**Hand-over after the visit to a contract analysis laboratory**

They need an adjustable single-channel pipette for 2 to 20 µL with throw-away tips. Their staff fill small reaction vessels all day, about 500 samples a head, and complain of sore thumbs. We expect to sell 10,000 a year. Factory cost should stay under €45.

**Volume**
- Error within ±5% at 2 µL, ±2% at 10 µL and ±1.2% at 20 µL.
- The set volume is shown in figures and can be read to 0.05 µL.
- Going from 20 to 2 µL takes 20 s at most and needs no more than 6 N at the fingertips. There must be something to resist a chance knock.

**Hand**
- The part the hand closes round is at most 28 mm wide and 38 mm deep. The whole weighs 110 g at most.
- Thumb travel is 22 mm at most, including expelling the last drop.
- The thumb needs at most 9 N up to the end of the measured stroke. There the force at least doubles, so that it is felt. It never needs more than 30 N.
- Users will still press with 40 N, and jab a tip on with 30 N.

**Tips (given)**
- They fit a nozzle cone Ø4.75 mm at its end, widening 0.07 mm per mm, and seat 7 mm deep.
- They are 52 mm long, with a Ø5.2 mm mouth, a Ø6.9 mm collar and a Ø0.4 mm outlet. They hold with about 10 N.
- They must come off untouched, with 20 N at most. Expect 30 N from a careless thumb.

**Bench**
- With a tip on, it reaches the floor of tubes 110 mm deep and 14 mm in bore.
- Indoor use, wiped with 70% ethanol. Only the tips are autoclaved.
- Laboratory staff clean and re-grease the liquid end without tools.
- Their service bench corrects the delivered volume without opening that end.

# The design

**What the brief fixes**

Plain throw-away tips rule out a piston that touches the liquid, because that would need a special tip with its own plunger. So a piston moves air, and the air moves the sample. The hard numbers are ±5% of 2 µL, which is 0.1 µL, and a thumb travel of 22 mm. The load cases are 40 N on the push button, 30 N on the tip release and 30 N upward on the nozzle.

**A piston thin enough to meter, thick enough for the thumb**

A Ø1 mm piston needs 20.9/0.785 = 26.6 mm for a full stroke, which is over the limit. A Ø2 mm piston needs only 6.7 mm, but 0.05 mm of play at a stop is then 0.16 µL, or 8% of the least dose. I take Ø1.32 mm, with an area of 1.37 mm². The same play costs 0.07 µL, or 3.4%.

Full stroke is 15.25 mm and sweeps 20.9 µL. The extra 0.9 µL is there because the liquid's weight stretches the air cushion.

**One turn, one microlitre**

The push button also sets the volume. It turns the plunger rod, whose 5 mm hexagon turns a hollow brass screw, M9 × 0.75, and slides freely through it. A plug in the screw's head is the rod's upper stop, so climbing 0.75 mm adds 1 µL.

Going from 20 to 2 µL takes 18 turns, about 18 s at a turn a second. Half a microlitre a turn would take 36 s. Two microlitres a turn would crowd twenty figures round the fastest wheel, 2.4 mm apart instead of 4.8 mm.

The thread's lead angle is about 1.6°, so the return spring, which holds the rod up against the plug, cannot turn the screw. An NBR ring, squeezed 20% between the screw's head and a reamed bore, adds about 28 N mm of drag. Breaking away takes about 59 N mm, or 4.9 N at the Ø24 mm button.

**Figures round the screw, not beside it**

Drums on their own shaft beside the screw need 15.2 + 9 = 24.2 mm. Two 1.4 mm body walls then leave 1 mm of the 28 mm for bearings and clearance. Placed behind the screw, they take the tip release's room. So three Ø15.2 mm wheels run on the screw itself.

The lowest is keyed to the screw and carries 50 ticks of 0.02 µL. Once a turn, two teeth move an eight-tooth pinion a quarter turn, which moves the next wheel a tenth. Between carries the pinion's long teeth lie against the wheel's drum and lock it. Wheels are acetal and pinions PA6, all moulded with their teeth along the pull.

**Two springs tell the thumb where it is**

The return spring is long and soft: 70,000 × 0.5⁴/(8 × 4.9³ × 34) = 0.14 N/mm. With 1.3 N allowed for seal drag, the thumb feels 5.4 N at the top of a 20 µL stroke and 7.5 N at its end.

There the piston holder meets a collar that a second spring holds up with 11.1 N, so the force jumps to 18.6 N. Another 4 mm brings the collar onto the nozzle at 25.1 N.

Those 4 mm sweep 5.5 µL. In an air space of about 640 µL that raises some 870 Pa, against 4 × 0.072/0.0004 = 720 Pa holding the last drop in the outlet. With 3 mm it would be 650 Pa, too little.

**A seal that rubs lightly**

A rubber ring sliding on so thin a piston would grip and wear. A turned PTFE sleeve does the rubbing instead, 0.02 mm tight on the ground stainless piston. An FKM O-ring squeezed 25% round it keeps it pressed on as it wears, and closes the path along the nozzle.

**A long, slim liquid end**

Tube reach puts the mechanism high and leaves only a slim nozzle and its release sleeve below. The nozzle is PVDF and the release sleeve round it PP, both at ease with ethanol. With a tip on, the lowest 129 mm stay within Ø11 mm. A fluted PP nut, M20 × 1, clamps the nozzle and turns by hand.

The sleeve hangs from a rod 15.8 mm behind the axis. That offset tilts it, so four ribs in its cup run on the nozzle's head. It crosses 5 mm of air and then has 3 mm to push the tip.

**One carrier holds it all**

Screw thread, wheel cage, spring bores and nut thread share one carrier, so that they line up. It fills roughly 9 cm³: about 14 g in glass-filled PBT, but some 80 g in brass, most of the mass limit.

A left-hand bush, M14 × 1, draws it up against the floor of the button's well. Thumb force hangs on that bush, and the jab of fitting a tip goes straight into the floor. The screw stops against the bush at 21 µL and tightens it.

**What 10,000 a year and €45 allow**

Machining the carrier whole would spend much of the budget on one piece. It is moulded, and only the friction ring's bore and two inside threads are cut afterwards, in one set-up. The ABS body is moulded in one piece, in a tool that parts along its middle, round a long core with 0.5° of draft.

The nozzle is drawn along its axis, so no parting line crosses the cone or the seal's seat. Two core pins meet half way down its bore. Screw, plug, rods and seal ring are turned, and the piston is ground. O-rings and E-clips are bought in standard sizes. The PC window is die-cut.

**Order of assembly**

1. Fit pinions, axle and wheels in the carrier, then run the screw through them. Add the ejector rod, its clips and spring.
2. Bond window and cover to the body, slide the carrier in from below and tighten the bush.
3. Press on the ejector button. Drop in the plunger rod and screw the plug down over it.
4. From below, add piston and holder, collar and its spring, then the nozzle with seal and return spring, then the nut.
5. Calibrate, snap on push button and sleeve, and add the labels.

**Check against the brief**

- Accuracy: to be tested by weighing. I estimate 2.06, 9.89 and 19.96 µL.
- Reading: 0.02 µL a tick; met once the figures, which aren't drawn, are printed on the wheels.
- Resetting: 18 turns; time and the 4.9 N are to be tested. A chance knock has to overcome the same friction.
- Grip: met, 25.2 × 33.2 mm over the ribs.
- Mass: estimated just under 100 g, to be weighed.
- Thumb travel: met, 20 mm at the 21 µL stop.
- Thumb force: 7.5, 18.6 and 25.1 N as calculated; the seal's drag is to be tested.
- Last drop: to be tested, since the margin is only about 20%.
- Tip fit: met; the cone is Ø4.75 mm at its end, widens 0.07 mm per mm and seats the tip 7 mm deep. Release: about 15 N with a 10 N grip, to be tested.
- 40 N press: to be tested. Centred, the rod's foot bears on the holder with 13 MPa; a press on the button's rim also bends the hub.
- 30 N jab: to be tested. Straight on, it is about 2.3 MPa at the cone's end; a slanted jab also bends the slim nozzle.
- 30 N on the release: to be tested. The sleeve's arm can see 30 × 15.8 = 470 N mm.
- Tube reach: met, 129 mm within Ø11 mm for a tube 110 mm deep and 14 mm in bore.
- Ethanol wiping and 500 samples a day: to be tested.
- Cleaning: met; sleeve, nut and nozzle come off by hand.
- Correction: met. With the push button pulled off, a tube key turns the plug, 0.68 µL a turn.
- Cost: not costed. The moulded carrier, wheels and nozzle serve it.

Two trade-offs and one open problem remain. Only friction guards the setting, and the same button presses and sets. The pipette itself can't be autoclaved. And the air space in the long nozzle and the tip is large for the dose: warming it by 0.1 K moves about 0.2 µL, twice the error allowed at 2 µL. Before release, the warming by a hand during one dose must be worked out, and the nozzle's bore narrowed or shielded from the hand if it passes 0.02 K.

design.py (build123d, millimetres) builds the pieces and their assembly, and ends with product, the parts list, where each made piece names the folder of its shop programs. Its other words: bodies: what moves as one, the first standing still; joins: how the copies of a body hold; joints: a tree, each at 0 in the pose drawn; stops: copies that meet at the end of a range; couples: gears, screws, belts and cables; followers: pushed along until they touch; springs: their two ends; order: each copy with the way it comes from, and how far; show: about six seconds of the product at work; stands: false if it is held, hung or bolted down; prop: only held or worked on; pushed: stays until it is moved on; yearly: how many are made in a year; spec: the ratings, loads, sizes and flows of such a product; tolerances: datums, sizes and fits that matter, by piece. Part 1 of 2:

FILE: design.py
"""Single-channel air-displacement pipette, 2 to 20 microlitres, set to 20.0, with a tip on its cone."""

from functools import cache
from math import acos, cos, pi, radians, sin, tan

from build123d import *


MOUTH = 170.5  # the body's open end above the floor; the heights below count from it
DRAFT, PLAY = 0.6, 0.2

# Metering: one turn moves the upper stop by LEAD and draws one microlitre. The air cushion stretches under the liquid's weight,
# by 0.3 microlitres at the least setting and 0.9 at full; a piston 2.6% over size and a stroke longer by OFFSET make that up
PISTON_WIRE, PISTON_D, PISTON_L, PISTON_GRIP = 1.4, 1.32, 42, 8
PISTON = [(PISTON_D / 2 - under, z) for under, z in ((0.15, 0), (0, 0.5), (0, PISTON_L - 5), (0.15, PISTON_L - 4.5), (0.15, PISTON_L - 3), (0, PISTON_L - 2.5), (0, PISTON_L))]
LEAD, TURNS_FULL, TURNS_LEAST, OVERRUN, OFFSET = 0.75, 20, 2, 0.75, 0.25
STROKE, BLOW_OUT = LEAD * TURNS_FULL + OFFSET, 4
SETTING = LEAD * (TURNS_FULL - TURNS_LEAST)

# Body
GRIP_R, FLANK, BACK, BACK_CROWN, BACK_R, WALL = 12.3, 20, 20.6, 0.5, 4, 1.4
TOP, TOP_SLOPE, TOP_CROWN, EDGE_R = 96.6, 10, 0.7, 0.9
HOOK_X, HOOK_R, HOOK_END, HOOK_NARROWS = -23.4, 18, 80.5, 0.15
HOOK_PLAN = [(-12, 15), (-26, 14.1), (-36, 10.4), (-46, 3.5)]
FINGER = (-24.5, 84)
NECK = [(0, 12.4, 12.1), (15, 12.6, 13.7), (30, 13.2, 17.2), (45, 13.5, 22), (60, 13.6, 27), (75, 13.5, 33), (90, 13.1, 38), (105, 12.8, 40),
        (120, 12.8, 40), (135, 13, 40), (150, 13.4, 40), (165, 13.9, 40), (180, 14.6, 40), (200, 15.4, 40)]  # angle round the finger, reach, half width
RIBS, RIB_TOP, RIB_PITCH, RIB_W, RIB_H, RIB_END = 10, 79.8, 6.9, 2.4, 0.3, 0.7
WINDOW_Z, WINDOW_L, WINDOW_W, FRAME_X, FRAME_L, FRAME_W = 49.5, 18, 5, -11.7, 20.5, 12.6
PANE_T, PANE_LEDGE, POINTER = 1, 1, 0.8
PANE_X, PANE_L, PANE_W = FRAME_X + PANE_T, WINDOW_L + 2 * PANE_LEDGE, WINDOW_W + 2 * PANE_LEDGE
WELL_D, WELL_FLOOR, CEILING = 17.6, 90, 88
COVER, COVER_R, COVER_T = [(-16, 12.7), (-8, 13.3), (-0.5, 12)], 10, 1.4
COVER_LEDGE, POCKET_END, SEAM, SEAM_END = 0.7, -3, 0.3, 8
POCKET = [(11.9, 91), (13, 93.2), (15.5, 96), (18, 97.4), (18, TOP + 5)]  # radius and height of the floor under the cover
STEP_X, STEP_Z, PARTITION_T, PARTITION_END = 10.2, 83.8, 1.3, 71
LABEL_Z, LABEL_L, LABEL_W, LABEL_AT, LABEL_T = 50.7, 49, 12.6, 7, 0.2
SERIAL_Z, SERIAL_L, SERIAL_W = 13.2, 23.4, 6.4
RANGE_X, RANGE_L, RANGE_W, RANGE_SUNK = -19.3, 22, 5.2, 0.5

# Carrier and what it holds
CARRIER_END, CARRIER_R, CARRIER_SIDE, CARRIER_WALL, NUT_THREAD = -10.5, 8.7, 10.1, 1.7, 20
BUSH_THREAD, BUSH_PITCH, BUSH_L, BUSH_NOSE, BUSH_D, BUSH_FLANGE, BUSH_KEY = 14, 1, 6, 1.5, 17, 1.5, 8
REGISTER_D, SEAT_TOP, COLLAR_BORE, GUIDE_BORE, HEAD_BORE, FIRST_STOP = 13.2, -5.5, 12.7, 11, 12, 11.5
SCREW_D, THREAD_FROM, CAGE_FLOOR, CAGE_ROOF, PLATE_T = 9, 31, 40.5, 60, 2
LUG_Z, PAD_Y, PAD_W, PAD_CRUSH = 8, 7, 1.5, 0.04
HEAD_FLOOR, BUSH_END, BUSH_TAPPED = CAGE_ROOF + PLATE_T, CEILING - BUSH_L, CEILING - BUSH_L + 0.3
SCREW_Z, SCREW_THREAD, HEAD_D = 30.5, 26, 11.2
HEAD_Z = HEAD_FLOOR + SETTING + OVERRUN
SCREW_L, SHANK_L = BUSH_END - OVERRUN - SCREW_Z, HEAD_Z - SCREW_Z
SCREW_BORE, HEX, HEX_L, KEY_W, KEY_R, KEY_FLANK, KEYWAY_L = 6, 5, 10, 1.5, 3.6, 0.4, 32
CORD, GROOVE_D, GROOVE_W, GROOVE_Z = 1.5, 9.6, 2, SHANK_L + 1.2
REAM_STOCK, REAM_END, REAM_TOP = 0.2, HEAD_FLOOR + 1, BUSH_END - 2  # the head's bore is reamed, so that the friction ring is squeezed 20% at every setting
PLUG_D, PLUG_PITCH, PLUG_L, PLUG_TAPPED, PLUG_DRILLED, PLUG_EDGE, SLOT = 7, 0.5, 8, 9.5, 11, 0.3, 1
LOCK_CORD, LOCK_D, LOCK_W, LOCK_Z, LOCK_BORE, LOCK_DEPTH = 1, 6, 1.3, 5.1, 7.6, 4.5
PLUG_Z = SCREW_Z + SCREW_L - 0.5 - PLUG_L
HOLDER_D, HOLDER_T, HOLDER_L, STEM_D = 10.4, 2, 31, 4
ROD_Z = FIRST_STOP + STROKE + HOLDER_T
COLLAR_D, COLLAR_T, GATE_FLAT = 12.5, 1.5, 0.5

# Counter: wheels of 20 teeth, pinions of 8
MODULE, WHEEL_TEETH, PINION_TEETH, BACKLASH, PRESSURE_ANGLE = 0.7, 20, 8, 0.12, 20
DRUM_D, WHEEL_H, GEAR_H, DRUM_TOP, NOTCH_Z, WHEEL_BORE = 15.2, 6.4, 1.2, 4.9, 3.4, SCREW_D + 0.12
TOOTH, TICKS, TICK_L, TOOTH_GAP, GATE_SUNK = 360 / WHEEL_TEETH, 50, 1.4, 0.15, 0.5
AXLE_X, AXLE_D, AXLE_Z = MODULE * (WHEEL_TEETH + PINION_TEETH) / 2 + 0.1, 1.5, CAGE_FLOOR - 2.5
AXLE_L, AXLE_HOLE, BOSS_W = PARTITION_END - AXLE_Z - 0.8, AXLE_D + 0.08, 4
PINION_Z, PINION_FOOT, WHEEL_FOOT = GEAR_H - TOOTH_GAP, 1.15, 5.1

# Push button
ROD_D, ROD_BORE, ROD_EDGE = 4.45, 4.5, 0.3
SQUARE, SQUARE_L, PEG_D, PEG_L, CATCH_D, CATCH_Z, CATCH_L, CATCH_BACK = 3.4, 4, 3.3, 11, 2.6, 10, 1.2, 0.25  # heights from the hub's foot
SOCKET, SOCKET_R, FINGER_W, FINGER_T, FINGER_LEAN = SQUARE + 0.04, 0.4, 2.3, 1.2, 4
BUTTON_Z, BUTTON_D, BUTTON_RIM, BUTTON_H, BUTTON_FLUTES = 121.3, 24, 4.2, 9.4, 20
BUTTON_WALL, BUTTON_RIBS, RIB_SETBACK = 1.8, 4, 0.6
HUB_Z, HUB_D, HUB_SPIGOT = 117.5, 14, 11.4
HUB_SHOULDER, ROD_TOP = BUTTON_Z + RIB_SETBACK - HUB_Z, HUB_Z + PEG_L

# Nozzle and seal. The cone is the standard tip cone 200; the connecting nut's thread is M20 x 1
TIP_L, TIP_BORE, TIP_SEAT = 52, 5.2, 7
CONE_D, CONE_TAPER, CONE_L = 4.75, 0.07, 10
CONE_Z = TIP_L - TIP_SEAT - MOUTH
FLANGE_D, FLANGE_T, NOZZLE_HEAD_D, NOZZLE_ROOT_D = 18.6, 2.4, 12, 8.3
SEAL_Z, GLAND_D, GLAND_H, GLAND_LEAD, RETAINER_T = -30, 4.5, 2.8, 0.8, 1.2
SEAL_D, SEAL_L, SEAL_SPIGOT, SEAL_FLANGE, SEAL_T, SEAL_EDGE = 2.25, GLAND_H - 0.1, GLAND_D - 0.2, 5.9, 0.8, 0.15
LAND_D, LAND_L, SEAL_BORE, SEAL_MOUTH = 1.3, SEAL_L - GLAND_LEAD + 0.2, 1.4, 1.9
AIR_BORE = [(1.35, 0), (1.08, 28), (0.98, 28.1), (0.78, 47), (0.96, 66), (1.01, 66.1)]  # radius, depth: two stepped pins meet at the waist
NUT_D, NUT_TOP, NUT_END, NUT_EDGE, NUT_FLUTES = 24.4, -0.6, -15.2, 0.4, 16

# Ejector
EJECT_X, EJECT_TRAVEL, EJECT_D = 15.8, 8, 2.5
CAP_BACK, CAP_R, PUSHER_END, EJECT_TOP = 22.8, 6, 81, 92
PUSHER_POCKET = [(11.8, 4.6), (15.2, 3.6), (15.2, 2.4), (13.4, 1)]  # half of its outline
KNURL_D, KNURL_L = 2, 5.5
CLIP_D, CLIP_T, CLIP_GROOVE, SPRING_CLIP = 1.9, 0.5, 0.55, PUSHER_END - 1
ARM_TOP, ARM_D, ARM_FACE, SLEEVE_END, CUP_TOP = LUG_Z - CLIP_T, 5.4, EJECT_X - 2.6, -113.5, -15.6
EJECT_END, NECK_D, NECK_Z, NECK_L, NECK_RAMP, SLIT_W, SLIT_L = -8, 1.8, 4.6, 1.8, 0.5, 1.2, 11
POINT_D, POINT_L, EJECT_EDGE = 1.6, 1.5, 0.2
SLEEVE_OUT = [(4.1, SLEEVE_END), (4.75, -98), (5.15, -80), (5.5, -40), (9.55, -36), (10.7, CUP_TOP)]  # radius, height
GUIDES, GUIDE_T, GUIDE_END = 4, 0.8, -38.5  # ribs in the cup that run on the nozzle's head and keep knocks off the arm
SLEEVE_IN = [(9.2, CUP_TOP), (8.1, -35.2), (4.4, -39), (2.9, SLEEVE_END)]
ARM = [(-34, 9, 3.8), (-27, 12, 4.1), (-20.5, 15.1, 4.6), (-14, 17.9, 5.7), (-10.5, 18.5, 5.6), (-7, EJECT_X + ARM_D / 2, ARM_D)]  # height, reach, width

# Springs: wire, outside diameter, active coils, free length, lower seat, upper seat
RETURN = (0.5, 5.4, 34, 85, SEAL_Z + SEAL_T + RETAINER_T, ROD_Z - HOLDER_T)
BLOW = (1, 12.4, 4, 23, SEAT_TOP, FIRST_STOP - COLLAR_T)
EJECT = (0.45, 3.8, 40, 56, CAGE_FLOOR - 0.15, SPRING_CLIP)

UP = (Align.CENTER, Align.CENTER, Align.MIN)
SLOPE = tan(radians(DRAFT))


def top_at(x):
    return TOP - x * tan(radians(TOP_SLOPE))


def flank_at(x, inset=0):
    return (GRIP_R - inset - x * sin(radians(FLANK))) / cos(radians(FLANK))


def flank_plane(along, z):
    """On the flank that faces -y, so far behind the grip's round front."""
    out, back = Vector(sin(radians(FLANK)), -cos(radians(FLANK))), Vector(cos(radians(FLANK)), sin(radians(FLANK)))
    return Plane(out * GRIP_R + back * along + Vector(0, 0, z), back, out)


RANGE_PLANE = Plane((RANGE_X, 0, top_at(RANGE_X) - RANGE_SUNK), (0, 1, 0), (sin(radians(TOP_SLOPE)), 0, cos(radians(TOP_SLOPE))))
COVER_PLANE = RANGE_PLANE.offset(RANGE_SUNK - COVER_T)
PANE_PLANE = Plane((PANE_X, 0, WINDOW_Z), (0, -1, 0), (-1, 0, 0))


def turned(*points, rounds=()):
    """A solid of revolution about z from (radius, height) corners; rounds are (corner's number, radius)."""
    with BuildPart() as solid:
        with BuildSketch(Plane.XZ) as section:
            with BuildLine():
                Polyline(*points, close=True)
            make_face()
            for corner, radius in rounds:
                fillet(section.vertices().sort_by_distance((*points[corner], 0))[0], radius)
        revolve(axis=Axis.Z)
    return solid.part


def grip_outline(inset=0, back=BACK, back_r=BACK_R):
    """Round in front, with flat flanks that close toward a crowned back."""
    r, corner = GRIP_R - inset, back - inset - BACK_CROWN
    x, y = r * sin(radians(FLANK)), r * cos(radians(FLANK))
    with BuildSketch() as outline:
        with BuildLine():
            if inset:
                ThreePointArc((x, y), (-r, 0), (x, -y))
            else:
                EllipticalCenterArc((0, 0), r, r, start_angle=90 - FLANK, arc_size=180 + 2 * FLANK)
            Line((x, -y), (corner, -flank_at(corner, inset)))
            ThreePointArc((corner, -flank_at(corner, inset)), (back - inset, 0), (corner, flank_at(corner, inset)))
            Line((corner, flank_at(corner, inset)), (x, y))
        make_face()
        fillet(outline.vertices().group_by(Axis.X)[-1], back_r - inset)
    return outline.sketch


@cache
def above_top():
    """All that lies over the crowned top, which slopes up from the back and curls down as the hook."""
    lean = Vector(sin(radians(TOP_SLOPE)), 0, cos(radians(TOP_SLOPE)))
    centre = Vector(HOOK_X, 0, top_at(HOOK_X) - HOOK_R / lean.Z)
    with BuildPart() as air:
        with BuildSketch(Plane(centre, (0, 1, 0), Vector(0, 1, 0).cross(lean))) as section:
            with BuildLine():
                ThreePointArc((-17, HOOK_R - TOP_CROWN), (0, HOOK_R), (17, HOOK_R - TOP_CROWN))
                Polyline((17, HOOK_R - TOP_CROWN), (17, 45), (-17, 45), (-17, HOOK_R - TOP_CROWN))
            make_face()
        extrude(section.sketch, 60, dir=(lean.Z, 0, -lean.X))
        revolve(section.sketch, Axis(centre, (0, -1, 0)), 130)
    return air.part


def hook():
    """The grip's round front flares round the finger and is trimmed to a teardrop that carries on the flanks."""
    start, bend = (GRIP_R * sin(radians(FLANK)) + 3, flank_at(GRIP_R * sin(radians(FLANK)) + 3)), (-3, flank_at(-3))
    ahead = Vector(-cos(radians(FLANK)), sin(radians(FLANK)))
    with BuildPart() as plan:
        with BuildSketch(Plane.XY.offset(TOP + 6)):
            with BuildLine():
                Spline(bend, *HOOK_PLAN, tangents=(ahead, (-1, -0.8)))
                Polyline(HOOK_PLAN[-1], (HOOK_PLAN[-1][0], -8), (start[0], -8), start, bend)
            make_face()
        extrude(amount=28, dir=Vector(0, 0, -1) - ahead * HOOK_NARROWS)
        split(bisect_by=Plane.XZ, keep=Keep.BOTTOM)
    with BuildPart() as flare:
        for angle, reach, half_width in NECK:
            way = Vector(cos(radians(angle)), 0, sin(radians(angle)))
            with BuildSketch(Plane(Vector(FINGER[0], 0, FINGER[1]) + way * (reach + NECK[0][2]), way, way.cross(Vector(0, 1, 0)))):
                Ellipse(NECK[0][2], half_width)
        loft()
        add(plan.part, mode=Mode.INTERSECT)
        with BuildSketch(Plane.YZ.offset(FINGER[0])):
            with Locations((0, HOOK_END)):
                Rectangle(34, 20)
            with Locations((0, HOOK_END + 30)):
                Circle(30, mode=Mode.SUBTRACT)
        extrude(amount=-25, mode=Mode.SUBTRACT)
        mirror(about=Plane.XZ)
    return flare.part


@cache
def body_room():
    # The room inside the body, open below and at the ejector's step
    flat, foot = PANE_X + 0.9, WINDOW_Z - PANE_L / 2 - 1
    with BuildPart() as room:
        extrude(grip_outline(WALL), CEILING, taper=0.5)
        with BuildSketch(Plane.XZ):
            Polygon((STEP_X - PARTITION_T, CEILING), (STEP_X - PARTITION_T + 0.17, PARTITION_END), (STEP_X - 0.13, PARTITION_END),
                    (STEP_X, STEP_Z), (BACK, STEP_Z), (BACK, CEILING), align=None)
            Polygon((-GRIP_R, CEILING), (-GRIP_R, foot - 5), (flat, foot), (flat + (CEILING - foot) * SLOPE, CEILING), align=None)  # backs the pane's ledge
        extrude(amount=GRIP_R, both=True, mode=Mode.SUBTRACT)
    return room.part


def cover_room(gap=0):
    """The crescent between the well's rim and the range label, from the height of the room's ceiling up."""
    side = [(x + way * gap, y - gap) for (x, y), way in zip(COVER, (1, 0, -1))]
    with BuildPart() as room:
        with BuildSketch(Plane.XY.offset(CEILING)):
            with BuildLine():
                ThreePointArc(*side)
                Polyline(side[0], (side[0][0], 0), (side[-1][0], 0), side[-1])
            make_face()
            mirror(about=Plane.YZ.rotated((0, 0, 90)))
            Circle(COVER_R + gap, mode=Mode.SUBTRACT)
        extrude(amount=15)
    return room.part


def make_cover():
    # Lies on a ledge all round, and closes the pocket that cores the hook's root
    with BuildPart() as cover:
        add(cover_room(PLAY / 2))
        split(bisect_by=COVER_PLANE)
        add(above_top(), mode=Mode.SUBTRACT)
    return cover.part


@cache
def make_body():
    with BuildPart() as pocket:
        add(cover_room(COVER_LEDGE))
        add(turned((0, POCKET[0][1]), *POCKET, (0, TOP + 5)), mode=Mode.INTERSECT)
        split(bisect_by=Plane.YZ.offset(POCKET_END), keep=Keep.BOTTOM)
    with BuildPart() as seam:  # carries the cover's inner edge on round the well
        add(turned((COVER_R - SEAM / 2, TOP - 5), (COVER_R + SEAM / 2, TOP - 5), (COVER_R + SEAM / 2, TOP + 5), (COVER_R - SEAM / 2, TOP + 5)))
        split(bisect_by=RANGE_PLANE)
        split(bisect_by=Plane.YZ.offset(SEAM_END), keep=Keep.BOTTOM)
    with BuildPart() as ribs:
        heights = [RIB_TOP - k * RIB_PITCH for k in range(RIBS)]
        for z in heights:
            add(turned((GRIP_R - 0.3, z - RIB_W / 2 - 0.2), (GRIP_R + RIB_H, z - RIB_W / 2 + 0.2), (GRIP_R + RIB_H, z + RIB_W / 2 - 0.4), (GRIP_R - 0.3, z + RIB_W / 2 + 0.4)))
        with BuildSketch(Plane.XZ):
            with Locations(*[(RIB_END - 10, z) for z in heights]):
                RectangleRounded(20, RIB_W + 1, 1.5)
        extrude(amount=15, both=True, mode=Mode.INTERSECT)
        with Locations((-GRIP_R, 0, WINDOW_Z)):
            Box(10, FRAME_W, 4 * RIB_PITCH, mode=Mode.SUBTRACT)
    with BuildPart() as body:
        extrude(grip_outline(), TOP + 6)
        add(hook())
        add(above_top(), mode=Mode.SUBTRACT)
        fillet([edge for edge in body.edges(Select.NEW) if abs(edge.center().Y) > 1 and edge.center().Z > HOOK_END + 1 or edge.center().X > STEP_X], EDGE_R)
        with BuildSketch(Plane.XZ) as step:
            Polygon((STEP_X, STEP_Z), (BACK + 0.3, STEP_Z), (BACK + 0.3, STEP_Z - 5), (BACK + 5, STEP_Z - 5), (BACK + 5, TOP + 5), (STEP_X, TOP + 5), align=None)
            fillet(step.vertices().sort_by_distance((BACK, STEP_Z, 0))[0], 2.2)
        extrude(amount=GRIP_R, both=True, taper=-DRAFT, mode=Mode.SUBTRACT)
        add(ribs.part)
        add(body_room(), mode=Mode.SUBTRACT)
        add(turned((0, CEILING), (BUSH_THREAD / 2 + 0.15, CEILING), (BUSH_THREAD / 2 + 0.15, WELL_FLOOR), (WELL_D / 2 - 0.1, WELL_FLOOR),
                   (WELL_D / 2 + 0.1, TOP + 5), (0, TOP + 5)), mode=Mode.SUBTRACT)
        add([split(cover_room(), COVER_PLANE, mode=Mode.PRIVATE), pocket.part, seam.part], mode=Mode.SUBTRACT)
        with BuildSketch(Plane.XZ):  # the window's flat frame, with a ramp at each end
            Polygon((FRAME_X, WINDOW_Z - FRAME_L / 2), (FRAME_X, WINDOW_Z + FRAME_L / 2), (FRAME_X - 0.8, WINDOW_Z + FRAME_L / 2 + 3),
                    (FRAME_X - 0.8, WINDOW_Z - FRAME_L / 2 - 1), align=None)
        extrude(amount=FRAME_W / 2, both=True, mode=Mode.SUBTRACT)
        with BuildSketch(PANE_PLANE):
            RectangleRounded(PANE_W, PANE_L, 0.5)
        extrude(amount=2 * PANE_T, mode=Mode.SUBTRACT)
        with BuildSketch(PANE_PLANE):  # the slot, with the pointer that the ticks are read by
            Rectangle(WINDOW_W, WINDOW_L)
            with Locations((0, (POINTER - WINDOW_L) / 2)):
                Trapezoid(2 * POINTER, POINTER, 50, mode=Mode.SUBTRACT)
        extrude(amount=-2, mode=Mode.SUBTRACT)
        for along, z, width, length in ((LABEL_AT, LABEL_Z, LABEL_W, LABEL_L), (LABEL_AT + (LABEL_W - SERIAL_W) / 2, SERIAL_Z, SERIAL_W, SERIAL_L)):
            with BuildSketch(flank_plane(along, z).offset(-LABEL_T)):
                Rectangle(width, length)
            extrude(amount=1, dir=(0, -1, 0), mode=Mode.SUBTRACT)
        with BuildSketch(RANGE_PLANE):
            Rectangle(RANGE_L, RANGE_W)
        extrude(amount=1, dir=(0, 0, 1), mode=Mode.SUBTRACT)
    return body.part


def make_label(width=LABEL_W - 0.4, length=LABEL_L - 0.4):
    with BuildPart() as label:
        with BuildSketch():
            RectangleRounded(width, length, 0.5)
        extrude(amount=LABEL_T)
    return label.part


def make_range_label():
    return make_label(RANGE_L - 0.4, RANGE_W - 0.4)


def make_window():
    """A flat pane, bonded all round on the ledge of the body's rebate."""
    with BuildPart() as window:
        with BuildSketch():
            RectangleRounded(PANE_W - PLAY, PANE_L - PLAY, 0.5)
        extrude(amount=PANE_T)
    return window.part


def plate(outline, z):
    # A plate of the carrier, drafted both ways from the middle
    with BuildPart() as slab:
        extrude(Pos(0, 0, z) * outline, PLATE_T)
        with BuildSketch(Plane.XZ):
            Polygon((-BACK, z + BACK * SLOPE), (0, z), (BACK, z + BACK * SLOPE), (BACK, z + PLATE_T - BACK * SLOPE), (0, z + PLATE_T), (-BACK, z + PLATE_T - BACK * SLOPE), align=None)
        extrude(amount=GRIP_R, both=True, mode=Mode.INTERSECT)
    return slab.part


def inside_body(z, gap=0.15):
    return grip_outline(WALL + z * tan(radians(0.5)) + gap)


@cache
def make_carrier():
    # Spigot for the nut, spring bores, the screw's thread, the counter's cage and the ejector's lugs
    mouth, core = GRIP_R - WALL - 0.2, (BUSH_THREAD - BUSH_PITCH) / 2
    lower, middle, upper, head = (d / 2 + CARRIER_WALL for d in (REGISTER_D, GUIDE_BORE, SCREW_D + 1, HEAD_BORE))
    with BuildSketch() as floor:
        add(inside_body(CAGE_FLOOR))
        with Locations((-CARRIER_R - 5, 0)):
            Rectangle(10, 20, mode=Mode.SUBTRACT)
    with BuildSketch() as roof:
        add(inside_body(CAGE_ROOF))
        with Locations((-CARRIER_R - 5, 0), (AXLE_X + 7.5, 0)):
            Rectangle(10, 20, mode=Mode.SUBTRACT)
    with BuildPart() as pads:  # four crush pads wedge the lower plate in the body
        extrude(Pos(0, 0, LUG_Z + 0.1) * inside_body(LUG_Z, -PAD_CRUSH), PLATE_T - 0.6, taper=7)
        with Locations((0, PAD_Y, LUG_Z), (0, -PAD_Y, LUG_Z)):
            strips = Box(2 * BACK, PAD_W, PLATE_T, align=UP, mode=Mode.PRIVATE)
        add(strips, mode=Mode.INTERSECT)
    with BuildPart() as carrier:
        add(turned((0, CARRIER_END), (NUT_THREAD / 2 - 0.6, CARRIER_END), (NUT_THREAD / 2, CARRIER_END + 0.6), (NUT_THREAD / 2, -0.3), (mouth, 0.1),
                   (mouth, 1.5), (lower, 2.3), (lower, FIRST_STOP + 1.2), (middle, FIRST_STOP + 2.2), (middle, THREAD_FROM + 1), (upper, THREAD_FROM + 2),
                   (upper, CAGE_FLOOR - 1), (0, CAGE_FLOOR - 1)))
        add(turned((0, CAGE_ROOF + 1), (head, CAGE_ROOF + 1), (head, BUSH_END - 3), (CARRIER_R - 0.1, BUSH_END - 2), (CARRIER_R - 0.1, CEILING), (0, CEILING)))
        add(plate(inside_body(LUG_Z), LUG_Z - EJECT_X * SLOPE))
        add(pads.part)
        add(plate(floor.sketch, CAGE_FLOOR - PLATE_T))
        add(plate(roof.sketch, CAGE_ROOF))
        with BuildSketch(Plane.YZ.offset(SCREW_D / 2 + 1)):  # a boss for the axle's blind hole
            with Locations((0, AXLE_Z + 0.5)):
                Rectangle(BOSS_W, 3)
        extrude(amount=AXLE_X - SCREW_D / 2 + 1, taper=DRAFT)
        with BuildSketch(Plane.XZ.shift_origin((AXLE_X, 0, CAGE_FLOOR))):  # the step that the pinions stand on
            Polygon((-AXLE_X, -0.5), (BOSS_W / 2, -0.5), (BOSS_W / 2, PINION_Z), (-BOSS_W / 2, PINION_Z), (-BOSS_W / 2, 0), (-AXLE_X, -AXLE_X * SLOPE), align=None)
        extrude(amount=BOSS_W / 2, both=True)
        with BuildSketch(Plane.XY.offset(CAGE_FLOOR - 1)):  # the cage's two posts
            Polygon((0, DRUM_D / 2 + 0.25), (3.5, DRUM_D / 2 + 0.3), (3.5, 9.5), (0, CARRIER_SIDE - 0.05), (-3.5, 9.5), (-3.5, DRUM_D / 2 + 0.3), align=None)
            mirror(about=Plane.XZ)
        extrude(amount=CAGE_ROOF - CAGE_FLOOR + 2)
        add(turned((0, CARRIER_END), (REGISTER_D / 2 + 0.4, CARRIER_END), (REGISTER_D / 2, CARRIER_END + 0.4), (COLLAR_BORE / 2, FIRST_STOP),
                   (GUIDE_BORE / 2, FIRST_STOP), (GUIDE_BORE / 2 - 0.2, THREAD_FROM),
                   (SCREW_D / 2, THREAD_FROM), (SCREW_D / 2, CAGE_FLOOR + 1), (SCREW_D / 2 + 0.15, CAGE_ROOF - 1), (SCREW_D / 2 + 0.18, HEAD_FLOOR),
                   (HEAD_BORE / 2 - REAM_STOCK - 0.1, HEAD_FLOOR), (HEAD_BORE / 2 - REAM_STOCK, REAM_END), (HEAD_BORE / 2, REAM_END), (HEAD_BORE / 2, REAM_TOP),
                   (core - 0.03, REAM_TOP + 0.8), (core, BUSH_TAPPED), (BUSH_THREAD / 2, BUSH_TAPPED), (BUSH_THREAD / 2, CEILING), (0, CEILING)), mode=Mode.SUBTRACT)
        with Locations((0, CARRIER_SIDE + 1, 0)):  # a flat that keeps the gate off the body
            Box(BACK, 2, 2 * CEILING, mode=Mode.SUBTRACT)
        with Locations((AXLE_X, 0, AXLE_Z)):
            Cylinder(AXLE_HOLE / 2, HEAD_FLOOR - AXLE_Z, align=UP, mode=Mode.SUBTRACT)
        with Locations((EJECT_X, 0, 0)):
            Cylinder(EJECT_D / 2 + 0.1, CAGE_FLOOR + 1, align=UP, mode=Mode.SUBTRACT)
    return carrier.part


def make_bush():
    # Draws the carrier up to the well's floor, by a hex key before the rod goes in. It stops the volume screw
    # at the top; its thread is left-hand, so that the screw tightens it there
    r, neck = BUSH_THREAD / 2, WELL_FLOOR - BUSH_END
    with BuildPart() as bush:
        add(turned((0, 0), (r - 0.75, 0), (r - 0.7, BUSH_NOSE), (r, BUSH_NOSE + 0.7), (r, neck), (BUSH_D / 2, neck), (BUSH_D / 2, neck + BUSH_FLANGE), (0, neck + BUSH_FLANGE)))
        split(bisect_by=Plane.XZ.offset(GATE_FLAT - BUSH_D / 2))
        with BuildSketch():
            RegularPolygon(BUSH_KEY / 2 + 0.05, 6, major_radius=False)
        extrude(amount=neck + BUSH_FLANGE, taper=-DRAFT, mode=Mode.SUBTRACT)
    return bush.part


def make_collar():
    # First stop; its skirt lands on the nozzle's spigot as the second
    h = FIRST_STOP - SEAT_TOP - BLOW_OUT
    with BuildPart() as collar:
        add(turned((3.25, 0), (4.85, 0), (5, h - COLLAR_T), (COLLAR_D / 2, h - COLLAR_T), (COLLAR_D / 2, h), (3.1, h)))
        split(bisect_by=Plane.YZ.offset(COLLAR_D / 2 - GATE_FLAT), keep=Keep.BOTTOM)
    return collar.part


def make_screw():
    # M9 x 0.75, with a hexagon for the rod and a keyway for the lowest wheel, bevelled through the thread so that it doesn't cut its nut
    r, head, bore, core, lock = SCREW_D / 2, HEAD_D / 2, SCREW_BORE / 2, (PLUG_D - PLUG_PITCH) / 2, LOCK_BORE / 2
    with BuildPart() as screw:
        add(turned((HEX / 2, 0), (r - 0.5, 0), (r, 0.5), (r, SHANK_L), (head, SHANK_L), (head, GROOVE_Z), (GROOVE_D / 2, GROOVE_Z), (GROOVE_D / 2, GROOVE_Z + GROOVE_W),
                   (head, GROOVE_Z + GROOVE_W), (head, SCREW_L), (lock + PLUG_EDGE, SCREW_L), (lock, SCREW_L - 0.5), (lock, SCREW_L - LOCK_DEPTH),
                   (PLUG_D / 2, SCREW_L - LOCK_DEPTH - 0.1), (PLUG_D / 2, SCREW_L - PLUG_TAPPED), (core, SCREW_L - PLUG_TAPPED),
                   (core, SCREW_L - PLUG_DRILLED), (bore, SCREW_L - PLUG_DRILLED - 0.1), (bore, HEX_L), (HEX / 2, HEX_L - 0.2)))
        with BuildSketch():
            RegularPolygon(HEX / 2 + 0.05, 6, major_radius=False)
        extrude(amount=HEX_L + 1, mode=Mode.SUBTRACT)
        for floor, bevel in ((KEY_R, 0), (KEY_R + KEY_FLANK, -45)):
            with BuildSketch(Plane.XZ.offset(floor)):
                SlotOverall(2 * KEYWAY_L, KEY_W, rotation=90)
            extrude(amount=1, taper=bevel, mode=Mode.SUBTRACT)
    return screw.part


def make_plug():
    # Upper stop of the rod, M7 x 0.5; the O-ring in its groove keeps it where it is set. To calibrate,
    # the button is pulled off and a tube key, slid down the rod, turns the plug by its slot
    r, head = PLUG_D / 2, LOCK_BORE / 2 - 0.1
    with BuildPart() as plug:
        add(turned((0, 0), (r - PLUG_EDGE, 0), (r, PLUG_EDGE), (r, LOCK_Z), (LOCK_D / 2, LOCK_Z), (LOCK_D / 2, LOCK_Z + LOCK_W), (head, LOCK_Z + LOCK_W), (head, PLUG_L), (0, PLUG_L)))
        Hole(ROD_BORE / 2)
        with Locations((0, 0, PLUG_L)):
            Box(LOCK_BORE, SLOT, 2 * SLOT, mode=Mode.SUBTRACT)
    return plug.part


def make_rod():
    # A hexagon turns the screw. At the top, a square takes the button's torque and a necked peg its snap
    hexagon, hub, peg, neck = PLUG_Z - ROD_Z, HUB_Z - ROD_Z, PEG_D / 2, CATCH_D / 2
    top = [(ROD_D / 2, SQUARE_L), (peg, SQUARE_L + ROD_D / 2 - peg), (peg, CATCH_Z - CATCH_L), (neck, CATCH_Z - CATCH_L), (neck, CATCH_Z),
           (peg, CATCH_Z + CATCH_BACK), (peg, PEG_L - ROD_EDGE), (peg - ROD_EDGE, PEG_L), (0, PEG_L)]
    with BuildPart() as rod:
        with BuildSketch():
            RegularPolygon(HEX / 2, 6, major_radius=False)
        extrude(amount=hexagon)
        add(turned((0, 0), (1, 0), (3, 1), (3, hexagon), (0, hexagon)), mode=Mode.INTERSECT)
        add(turned((0, hexagon), (ROD_D / 2, hexagon), *[(r, hub + z) for r, z in top]))
        with BuildSketch(Plane.XY.offset(hub)):
            Circle(ROD_D)
            Rectangle(SQUARE, SQUARE, mode=Mode.SUBTRACT)
        extrude(amount=PEG_L, mode=Mode.SUBTRACT)
    return rod.part


def teeth(count, tip, angles):
    # The root circle of a gear of count teeth, with an involute tooth at each of the angles
    r, involute = MODULE * count / 2, lambda a: tan(a) - a
    base, root = r * cos(radians(PRESSURE_ANGLE)), r - 1.25 * MODULE
    half = lambda q: (pi * MODULE / 2 - BACKLASH) / (2 * r) + involute(radians(PRESSURE_ANGLE)) - involute(acos(min(1, base / q)))
    left = [(q * cos(half(q)), q * sin(half(q))) for q in (root - 0.2, base, (base + tip) / 2, tip)]
    right = [(x, -y) for x, y in left]
    with BuildSketch() as tooth:
        with BuildLine():
            ThreePointArc(*left[1:])
            ThreePointArc(*right[1:])
            Polyline(left[1], left[0], right[0], right[1])
            Line(left[3], right[3])
        make_face()
    with BuildSketch() as gear:
        Circle(root)
        add([tooth.sketch.rotate(Axis.Z, angle) for angle in angles])
    return gear.sketch


def make_wheel(keyed=False):
    """From below: driven teeth, the drum, whose notched upper edge locks the pinion, and two carry teeth.
    The lowest wheel has a key, and ticks of a fiftieth of a microlitre in place of driven teeth."""
    r, bore, carry = DRUM_D / 2, WHEEL_BORE / 2, (TOOTH / 2, 3 * TOOTH / 2)
    drum_z = 0 if keyed else GEAR_H
    with BuildPart() as wheel:
        with Locations((0, 0, drum_z)):
            Cylinder(r, DRUM_TOP - drum_z, align=UP)
        if keyed:
            with BuildSketch():
                with PolarLocations(r, TICKS):
                    RegularPolygon(0.25, 4)
            extrude(amount=TICK_L, mode=Mode.SUBTRACT)
        else:
            extrude(teeth(WHEEL_TEETH, r - 0.02, [(k + 0.5) * TOOTH for k in range(WHEEL_TEETH)]), GEAR_H)
            Cylinder(WHEEL_FOOT + 1.1, GATE_SUNK, align=UP, mode=Mode.SUBTRACT)  # it stands on a narrow foot, clear of the gate of the wheel below
        with BuildSketch(Plane.XY.offset(NOTCH_Z)):
            Polygon((0, 0), *[(DRUM_D * cos(radians(a)), DRUM_D * sin(radians(a))) for a in carry], align=None)
        extrude(amount=WHEEL_H, mode=Mode.SUBTRACT)
        extrude(Pos(0, 0, NOTCH_Z) * teeth(WHEEL_TEETH, r - 0.02, carry), WHEEL_H - NOTCH_Z - 0.1)
        add(turned((0, 0), (WHEEL_FOOT, 0), (WHEEL_FOOT, GEAR_H), (bore + 1.3, GEAR_H), (bore + 1.3, WHEEL_H), (0, WHEEL_H)))
        with BuildSketch():
            Circle(bore)
            if keyed:
                with Locations((0, -KEY_R - 1.1)):
                    Rectangle(KEY_W - 0.1, 2, mode=Mode.SUBTRACT)
        extrude(amount=WHEEL_H, mode=Mode.SUBTRACT)
        add(turned((0, WHEEL_H - 1.2), (bore - 0.9, WHEEL_H - 1.2), (bore + 0.3, WHEEL_H), (0, WHEEL_H)), mode=Mode.SUBTRACT)  # leads the screw in
        with Locations((-r, 0, WHEEL_H - GATE_SUNK)):  # keeps the gate off the running face
            Box(r, 2, 1, align=UP, mode=Mode.SUBTRACT)
    return wheel.part


def make_keyed_wheel():
    return make_wheel(keyed=True)


def make_pinion():
    # Four long teeth lock on the drum's edge; four short ones pass over it. It is as long as a wheel,
    # so that the two stack, each on a narrow foot that clears the gate of the one below
    tip, root, pitch = MODULE * (PINION_TEETH / 2 + 1), MODULE * (PINION_TEETH / 2 - 1.25), 360 / PINION_TEETH
    with BuildPart() as pinion:
        add(turned((0, 0), (PINION_FOOT, 0), (PINION_FOOT, GATE_SUNK), (root, GATE_SUNK), (root, WHEEL_H), (0, WHEEL_H)))
        for first, face in ((1, NOTCH_Z), (0, DRUM_TOP)):
            extrude(Pos(0, 0, WHEEL_H) * teeth(PINION_TEETH, tip, [k * pitch for k in range(first, PINION_TEETH, 2)]), face + TOOTH_GAP - PINION_Z - WHEEL_H)
        Hole(AXLE_HOLE / 2)
    return pinion.part


def make_holder():
    # Moulded over the piston. Its flange meets the first stop, its stem guides the return spring
    under = HOLDER_L - HOLDER_T
    with BuildPart() as holder:
        add(turned((0, 0), (STEM_D / 2 - 0.5, 0), (STEM_D / 2 - 0.3, 0.6), (STEM_D / 2, under), (HOLDER_D / 2, under), (HOLDER_D / 2, HOLDER_L), (0, HOLDER_L)))
        split(bisect_by=Plane.YZ.offset(HOLDER_D / 2 - GATE_FLAT), keep=Keep.BOTTOM)
        with Locations((0, 0, PISTON_GRIP - PISTON_L)):
            add(make_piston(), mode=Mode.SUBTRACT)
    return holder.part


def make_piston():
    # Ground, with a lead-in for the seal and a waist that keys it in its holder
    with BuildPart() as piston:
        add(turned((0, 0), *PISTON, (0, PISTON_L)))
    return piston.part


def make_seal():
    # A thin sleeve, which the O-ring right over its land presses on the piston. The ring is put on first, and the two go into the gland together
    r = SEAL_D / 2
    with BuildPart() as seal:
        add(turned((LAND_D / 2, -SEAL_L), (r - SEAL_EDGE, -SEAL_L), (r, 2 * SEAL_EDGE - SEAL_L), (r, -GLAND_LEAD), (SEAL_SPIGOT / 2, -GLAND_LEAD), (SEAL_SPIGOT / 2, 0),
                   (SEAL_FLANGE / 2, 0), (SEAL_FLANGE / 2, SEAL_T), (SEAL_MOUTH / 2, SEAL_T), (SEAL_BORE / 2, SEAL_T - 0.4),
                   (SEAL_BORE / 2, LAND_L - SEAL_L + 0.03), (LAND_D / 2, LAND_L - SEAL_L)))
    return seal.part


def make_retainer():
    # Holds the seal down, centres the return spring and leads the piston in
    with BuildPart() as retainer:
        add(turned((0.8, 0), (SEAL_FLANGE / 2, 0), (SEAL_FLANGE / 2, RETAINER_T), (STEM_D / 2 + 0.1, RETAINER_T), (STEM_D / 2, 3), (1.1, 3), (0.8, RETAINER_T)))
        split(bisect_by=Plane.YZ.offset(SEAL_FLANGE / 2 - GATE_FLAT), keep=Keep.BOTTOM)
    return retainer.part


def make_nozzle():
    # The spigot centres it in the carrier and seats the blow-out spring; the gland has a lead-in of 30 degrees
    flange, spigot, head, gland, floor = CARRIER_END - FLANGE_T, REGISTER_D / 2 - 0.05, NOZZLE_HEAD_D / 2, GLAND_D / 2, SEAL_Z - GLAND_H
    with BuildPart() as nozzle:
        add(turned((1.25, CONE_Z), (CONE_D / 2, CONE_Z), ((CONE_D + CONE_TAPER * CONE_L) / 2, CONE_Z + CONE_L), (NOZZLE_ROOT_D / 2, floor - 1.5), (head - 0.2, SEAL_Z),
                   (head, flange), (FLANGE_D / 2, flange), (FLANGE_D / 2, CARRIER_END), (spigot, CARRIER_END), (spigot - 0.05, SEAT_TOP - 0.5), (spigot - 0.3, SEAT_TOP),
                   (3.35, SEAT_TOP), (3.05, SEAL_Z), (gland + GLAND_LEAD * tan(radians(30)), SEAL_Z), (gland, SEAL_Z - GLAND_LEAD), (gland, floor),
                   *[(r, floor - depth) for r, depth in AIR_BORE], rounds=[(1, 0.3)]))
    return nozzle.part


def make_nut():
    r, lip = NUT_D / 2, CARRIER_END - FLANGE_T
    with BuildPart() as nut:
        add(turned((NOZZLE_HEAD_D / 2 + 0.2, NUT_END), (r - 1.4, NUT_END), (r - 0.15, NUT_END + 1.2), (r, NUT_TOP), (NUT_THREAD / 2 + 0.4, NUT_TOP),
                   (NUT_THREAD / 2, NUT_TOP - 1), (NUT_THREAD / 2, lip), (NOZZLE_HEAD_D / 2 + 0.2, lip), rounds=[(3, NUT_EDGE), (6, 0.6)]))
        with BuildSketch(Plane.XY.offset(NUT_TOP - 1.5)):
            with PolarLocations(r + 1.7, NUT_FLUTES):
                Circle(2.2)
        extrude(amount=NUT_END, taper=-DRAFT, mode=Mode.SUBTRACT)
    return nut.part


def make_button():
    """Domed cap with a fluted rim; four ribs tie the rim to the ring that takes the hub."""
    r, skin = BUTTON_D / 2, BUTTON_WALL
    with BuildPart() as hollow:
        with BuildSketch(Plane.XZ):
            with BuildLine():
                Polyline((0, BUTTON_H - skin), (0, 0), (r - skin, 0), (r - skin - 0.1, BUTTON_RIM - 0.3))
                TangentArc((0, BUTTON_H - skin), (r - skin - 0.1, BUTTON_RIM - 0.3), tangent=(1, 0))
            make_face()
        revolve(axis=Axis.Z)
        add(turned((HUB_SPIGOT / 2, RIB_SETBACK), (HUB_D / 2, RIB_SETBACK), (HUB_D / 2 + 0.1, BUTTON_H), (HUB_SPIGOT / 2 - 0.1, BUTTON_H)), mode=Mode.SUBTRACT)
        with BuildSketch(Plane.XY.offset(RIB_SETBACK)):
            with PolarLocations((r + HUB_D / 2) / 2 - 0.5, BUTTON_RIBS):
                Rectangle(r - HUB_D / 2, 1.1)
        extrude(amount=BUTTON_H, taper=-DRAFT, mode=Mode.SUBTRACT)
    with BuildPart() as button:
        with BuildSketch(Plane.XZ) as section:
            with BuildLine():
                Polyline((0, BUTTON_H), (0, 0), (r, 0), (r - 0.1, BUTTON_RIM + 0.6))
                TangentArc((0, BUTTON_H), (r - 0.1, BUTTON_RIM + 0.6), tangent=(1, 0))
            make_face()
            fillet(section.vertices().sort_by_distance((r, BUTTON_RIM, 0))[0], 1.5)
        revolve(axis=Axis.Z)
        with BuildSketch():
            with PolarLocations(r + 1.7, BUTTON_FLUTES, start_angle=180 / BUTTON_FLUTES):
                Circle(2)
        extrude(amount=BUTTON_H, taper=-DRAFT, mode=Mode.SUBTRACT)
        add(hollow.part, mode=Mode.SUBTRACT)
    return button.part


def make_hub():
    # The cone under the button; a piece of its own so that both are cored
    # Its square hole stands on the rod's shoulders, and four fingers snap into the peg's neck; it pulls off by hand
    rim, flat, barb = HUB_SHOULDER, SOCKET / 2, CATCH_D / 2 + 0.03
    with BuildPart() as finger:
        with BuildSketch(Plane.XZ):
            Polygon((flat, SQUARE_L), (flat + FINGER_T, SQUARE_L), (flat + FINGER_T - 0.3, CATCH_Z), (barb, CATCH_Z), (barb, CATCH_Z - 0.3), (flat - 0.05, CATCH_Z - CATCH_L), align=None)
        extrude(amount=FINGER_W / 2, both=True)
        with BuildSketch(Plane.YZ):
            with Locations((0, (SQUARE_L + CATCH_Z) / 2)):
                Trapezoid(FINGER_W, CATCH_Z - SQUARE_L, 90 - FINGER_LEAN)
        extrude(amount=HUB_D / 2, mode=Mode.INTERSECT)
    with BuildPart() as hub:
        add(turned((0, 0), (3.2, 0), (HUB_D / 2, rim - 1.4), (HUB_D / 2, rim), (HUB_SPIGOT / 2 - 0.02, rim), (HUB_SPIGOT / 2 - 0.06, rim + 2), (4.7, rim + 2), (4.65, rim - 1),
                   (3.6, rim - 1.9), (3.55, SQUARE_L), (0, SQUARE_L)))
        with BuildSketch(Plane.XY.offset(SQUARE_L)):
            RectangleRounded(SOCKET, SOCKET, SOCKET_R)
        extrude(amount=-SQUARE_L, taper=-DRAFT, mode=Mode.SUBTRACT)
        with PolarLocations(0, 4):
            add(finger.part)
    return hub.part


def make_pusher():
    """Ejector button: a cap that carries on the body's top, on a cored stem."""
    under, knurl, clear, grip = STEP_Z + EJECT_TRAVEL, EJECT_TOP - KNURL_L, EJECT_D / 2 + 0.03, KNURL_D / 2 - 0.01
    with BuildSketch() as behind:
        with Locations((STEP_X + 0.35 + 10, 0)):
            Rectangle(20, 30)
    with BuildPart() as pusher:
        extrude(Pos(0, 0, under) * (grip_outline(0.2, CAP_BACK + 0.2, CAP_R) & behind.sketch), 6, taper=1)
        add(above_top().rotate(Axis((STEP_X, 0, top_at(STEP_X)), (0, -1, 0)), 4).moved(Pos(0, 0, 0.7)), mode=Mode.SUBTRACT)
        fillet(pusher.faces().sort_by(Axis.Z)[-1].edges(), EDGE_R)
        extrude(Pos(0, 0, under) * (grip_outline(WALL + 0.95) & behind.sketch), PUSHER_END - under, taper=DRAFT)
        with BuildSketch(Plane.XY.offset(PUSHER_END)):
            Polygon(*[(x, -y) for x, y in PUSHER_POCKET], *PUSHER_POCKET[::-1], align=None)
        extrude(amount=under - PUSHER_END + 1, taper=DRAFT, mode=Mode.SUBTRACT)
        with Locations((EJECT_X, 0)):  # clear on the rod's shank, tight on its knurl
            add(turned((0, PUSHER_END), (clear + 0.05, PUSHER_END), (clear, knurl + 0.3), (grip, knurl + 0.8), (grip, EJECT_TOP), (0, EJECT_TOP)), mode=Mode.SUBTRACT)
    return pusher.part


def make_ejector_rod():
    # A head that snaps into the sleeve, a groove for each clip, and a knurled end for the button
    r, end = EJECT_D / 2, KNURL_D / 2
    with BuildPart() as rod:
        add(turned((0, EJECT_END), (POINT_D / 2, EJECT_END), (r, EJECT_END + POINT_L), (r, NECK_Z - NECK_RAMP), (NECK_D / 2, NECK_Z), (NECK_D / 2, NECK_Z + NECK_L), (r, NECK_Z + NECK_L),
                   (r, EJECT_TOP - KNURL_L), (end, EJECT_TOP - KNURL_L), (end, EJECT_TOP - EJECT_EDGE), (end - EJECT_EDGE, EJECT_TOP), (0, EJECT_TOP)))
        with BuildSketch(Plane.XY.offset(ARM_TOP), Plane.XY.offset(SPRING_CLIP + CLIP_T - CLIP_GROOVE)):
            Circle(EJECT_D)
            Circle(CLIP_D / 2, mode=Mode.SUBTRACT)
        extrude(amount=CLIP_GROOVE, mode=Mode.SUBTRACT)
    return rod.part

@cache
def make_sleeve():
    bore, throat = EJECT_D / 2 + 0.05, NECK_D / 2 + 0.05
    with BuildPart() as arm:
        for z, reach, width in ARM:
            with BuildSketch(Plane.XY.offset(z)):
                with Locations((reach / 2, 0)):
                    SlotOverall(reach, width)
        loft()
        extrude(arm.faces().sort_by(Axis.Z)[-1], ARM_TOP - ARM[-1][0])
        with BuildSketch(Plane.XZ) as gap:  # room for the nut
            Polygon((-1, CUP_TOP), (ARM_FACE, CUP_TOP), (ARM_FACE, ARM_TOP + 1), (-1, ARM_TOP + 1), align=None)
            fillet(gap.vertices().sort_by_distance((ARM_FACE, CUP_TOP, 0))[0], 2.5)
        extrude(amount=ARM_D, both=True, taper=-DRAFT, mode=Mode.SUBTRACT)
        with Locations((EJECT_X, 0)):  # the socket: its slit end springs into the rod's neck
            add(turned((0, -25), (bore + 0.15, -25), (bore - 0.02, NECK_Z), (throat, NECK_Z), (throat, NECK_Z + 0.8), (bore, NECK_Z + NECK_L), (bore, ARM_TOP), (0, ARM_TOP)), mode=Mode.SUBTRACT)
        with BuildSketch(Plane.YZ):
            with Locations((0, ARM_TOP - SLIT_L / 2)):
                Trapezoid(SLIT_W, SLIT_L, 90 + DRAFT)
        extrude(amount=BACK, mode=Mode.SUBTRACT)
    with BuildPart() as guides:
        with BuildSketch(Plane.XY.offset(CUP_TOP)):
            with PolarLocations(NOZZLE_HEAD_D / 2 + 0.1 + 2, GUIDES):
                Rectangle(4, GUIDE_T)
        extrude(amount=GUIDE_END - CUP_TOP, taper=-DRAFT)
    with BuildPart() as sleeve:
        add(turned((0, SLEEVE_END), *SLEEVE_OUT, (0, CUP_TOP), rounds=[(2, 300), (3, 300), (4, 2.5), (5, 4)]))
        add(arm.part)
        add(turned((0, CUP_TOP), *SLEEVE_IN, (0, SLEEVE_END), rounds=[(2, 2.5), (3, 3)]) - guides.part, mode=Mode.SUBTRACT)
    return sleeve.part


def make_tip():
    """The standard tip 200, with a ribbed collar."""
    bore = TIP_BORE / 2
    with BuildPart() as tip:
        add(turned((0.2, 0), (0.45, 0), (1.05, 10), (1.45, 14), (2.1, 27), (2.75, TIP_L - 10), (3, TIP_L - 0.6), (3.45, TIP_L - 0.6), (3.45, TIP_L), (bore, TIP_L),
                   (bore - 5 * CONE_TAPER, TIP_L - 10), (1.7, 27), (1.1, 14), (0.7, 10)))
        with BuildSketch(Plane.XY.offset(TIP_L - 8)):
            with PolarLocations(3, 6, start_angle=40):
                Rectangle(0.7, 0.7)
        extrude(amount=7.6)
    return tip.part


def make_spring(wire, outer, coils, free, low, high):
    with BuildPart() as spring:
        Cylinder(outer / 2, high - low, align=UP)
        Hole(outer / 2 - wire)
    return spring.part


def make_o_ring(bore, cord=CORD):
    with BuildPart() as ring:
        Torus((bore + cord) / 2, cord / 2)
    return ring.part


def make_axle():
    # Cut wire; it stands in the carrier's blind hole, shut in by the body's partition, and ends below the ejector button's stroke
    with BuildPart() as axle:
        Cylinder(AXLE_D / 2, AXLE_L, align=UP)
    return axle.part


def make_clip():
    with BuildPart() as clip:
        with BuildSketch():
            Circle(2.25)
            Circle(CLIP_D / 2, mode=Mode.SUBTRACT)
            with Locations((2, 0)):
                Rectangle(4, 1.6, mode=Mode.SUBTRACT)
        extrude(amount=CLIP_T)
    return clip.part


def at(z, x=0):
    return [x, 0, MOUTH + z]


def place(z, x=0, turn=0):
    return Location(tuple(at(z, x)), (0, 0, turn))


if __name__ == "__main__":
    wheel, pinion, clip = make_wheel(), make_pinion(), make_clip()
    assembly = Compound(children=[
        place(0) * make_body(),  # Body-1
        place(0) * Location(PANE_PLANE) * make_window(),  # Window-1
        place(0) * Location(flank_plane(LABEL_AT, LABEL_Z).offset(-LABEL_T)) * make_label(),  # Label-1
        place(0) * Location(RANGE_PLANE) * make_range_label(),  # Range label-1
        place(0) * make_cover(),  # Top cover-1
        place(0) * make_carrier(),  # Carrier-1
        place(BUSH_END) * make_bush(),  # Retaining bush-1
        place(SCREW_Z) * make_screw(),  # Volume screw-1
        place(SCREW_Z + GROOVE_Z + GROOVE_W / 2) * make_o_ring(9.5),  # Friction ring-1
        place(PLUG_Z) * make_plug(),  # Stop plug-1
        place(PLUG_Z + LOCK_Z + LOCK_W / 2) * make_o_ring(LOCK_D, LOCK_CORD),  # Lock ring-1
        place(ROD_Z) * make_rod(),  # Plunger rod-1
        place(HUB_Z) * make_hub(),  # Button hub-1
        place(BUTTON_Z, turn=26) * make_button(),  # Push button-1
        place(CAGE_FLOOR) * make_keyed_wheel(),  # Keyed wheel-1
        *[place(CAGE_FLOOR + k * WHEEL_H, turn=2 * TOOTH * turn) * wheel for k, turn in ((1, 0), (2, 2))],  # Digit wheel
        *[place(CAGE_FLOOR + k * WHEEL_H + PINION_Z, AXLE_X) * pinion for k in range(2)],  # Carry pinion
        place(AXLE_Z, AXLE_X) * make_axle(),  # Pinion axle-1
        place(ROD_Z - HOLDER_L) * make_holder(),  # Piston holder-1
        place(ROD_Z - HOLDER_L + PISTON_GRIP - PISTON_L) * make_piston(),  # Piston-1
        place(SEAT_TOP + BLOW_OUT) * make_collar(),  # Stop collar-1
        place(BLOW[4]) * make_spring(*BLOW),  # Blow-out spring-1
        place(RETURN[4]) * make_spring(*RETURN),  # Return spring-1
        place(SEAL_Z + SEAL_T) * make_retainer(),  # Seal retainer-1
        place(SEAL_Z) * make_seal(),  # Seal ring-1
        place(SEAL_Z - (GLAND_H + GLAND_LEAD) / 2) * make_o_ring(2.2),  # O-ring-1
        place(0) * make_nozzle(),  # Nozzle-1
        place(0) * make_nut(),  # Connecting nut-1
        place(0) * make_pusher(),  # Ejector button-1
        place(0, EJECT_X) * make_ejector_rod(),  # Ejector rod-1
        place(EJECT[4], EJECT_X) * make_spring(*EJECT),  # Ejector spring-1
        *[place(z, EJECT_X, 180) * clip for z in (ARM_TOP, SPRING_CLIP)],  # E-clip
        place(0) * make_sleeve(),  # Ejector sleeve-1
        Location((0, 0, 0)) * make_tip(),  # Tip-1
    ])

BLUE, WHITE, STEEL, Z, DOWN = "#1b3d8c plastic", "#f1f2f8 plastic", "stainless steel", [0, 0, 1], [0, 0, -1]
OVER = 360 * OVERRUN / LEAD
LEAST, FULL = -360 * (TURNS_FULL - TURNS_LEAST), -STROKE - BLOW_OUT
TIP_GAP = MOUTH + SLEEVE_END - TIP_L


def made(folder, material, finish, **more):
    return {"folder": folder, "material": material, "finish": finish, **more}


def thread(male, d, pitch, start, end, **more):
    return {"male": male, "d": d, "pitch": pitch, "from": [0, 0, start], "to": [0, 0, end], **more}


def joint(name, kind, on, moves, z, x=0, **more):
    return {"name": name, "type": kind, "on": on, "moves": moves, "at": at(z, x), "axis": Z, **more}


def put(copy, way, travel):
    return {"put": [copy], "from": way, "travel": travel}


def act(name, moves, start, end, grip, spot, by, curve, source="worked"):
    return {"act": name, "joint": moves, "from": start, "to": end, "grip": grip, "at": spot, "hold": "Body-1", "by": by, "curve": curve, "source": source}


def push(spring, travel):
    """Newtons of a stainless coil spring, so far in from its fitted length."""
    wire, outer, coils, free, low, high = spring
    return round(70000 * wire ** 4 / (8 * (outer - wire) ** 3 * coils) * (free - high + low + travel), 1)


def thumb(travel):
    return push(RETURN, travel) + DRAG + (push(BLOW, travel - STROKE) if travel > STROKE else 0)


DRAG, SEAL, THUMB, RIM = 1.3, ["Piston-1", "Seal ring-1"], at(BUTTON_Z + BUTTON_H), at(BUTTON_Z + 2, BUTTON_D / 2)
RING_TORQUE = round(0.19 * pi * GROOVE_D ** 2 / 2)  # a greased ring of 70 Shore A drags 0.19 N a mm at this squeeze, and slips in its groove
THREADS = {
    "Carrier": [thread(True, NUT_THREAD, 1, CARRIER_END, -0.5), thread(False, BUSH_THREAD, BUSH_PITCH, CEILING, BUSH_TAPPED, left=True),
                thread(False, SCREW_D, LEAD, THREAD_FROM, CAGE_FLOOR)],
    "Retaining bush": [thread(True, BUSH_THREAD, BUSH_PITCH, BUSH_NOSE, BUSH_L + 1, left=True)],
    "Connecting nut": [thread(False, NUT_THREAD, 1, NUT_TOP - 1, CARRIER_END - 1)],
    "Volume screw": [thread(True, SCREW_D, LEAD, 0, SCREW_THREAD), thread(False, PLUG_D, PLUG_PITCH, SCREW_L - LOCK_DEPTH, SCREW_L - PLUG_TAPPED)],
    "Stop plug": [thread(True, PLUG_D, PLUG_PITCH, 0, LOCK_Z)],
}

product = {
    "name": "Adjustable single-channel micropipette 2-20 uL",
    "yearly": 10000,
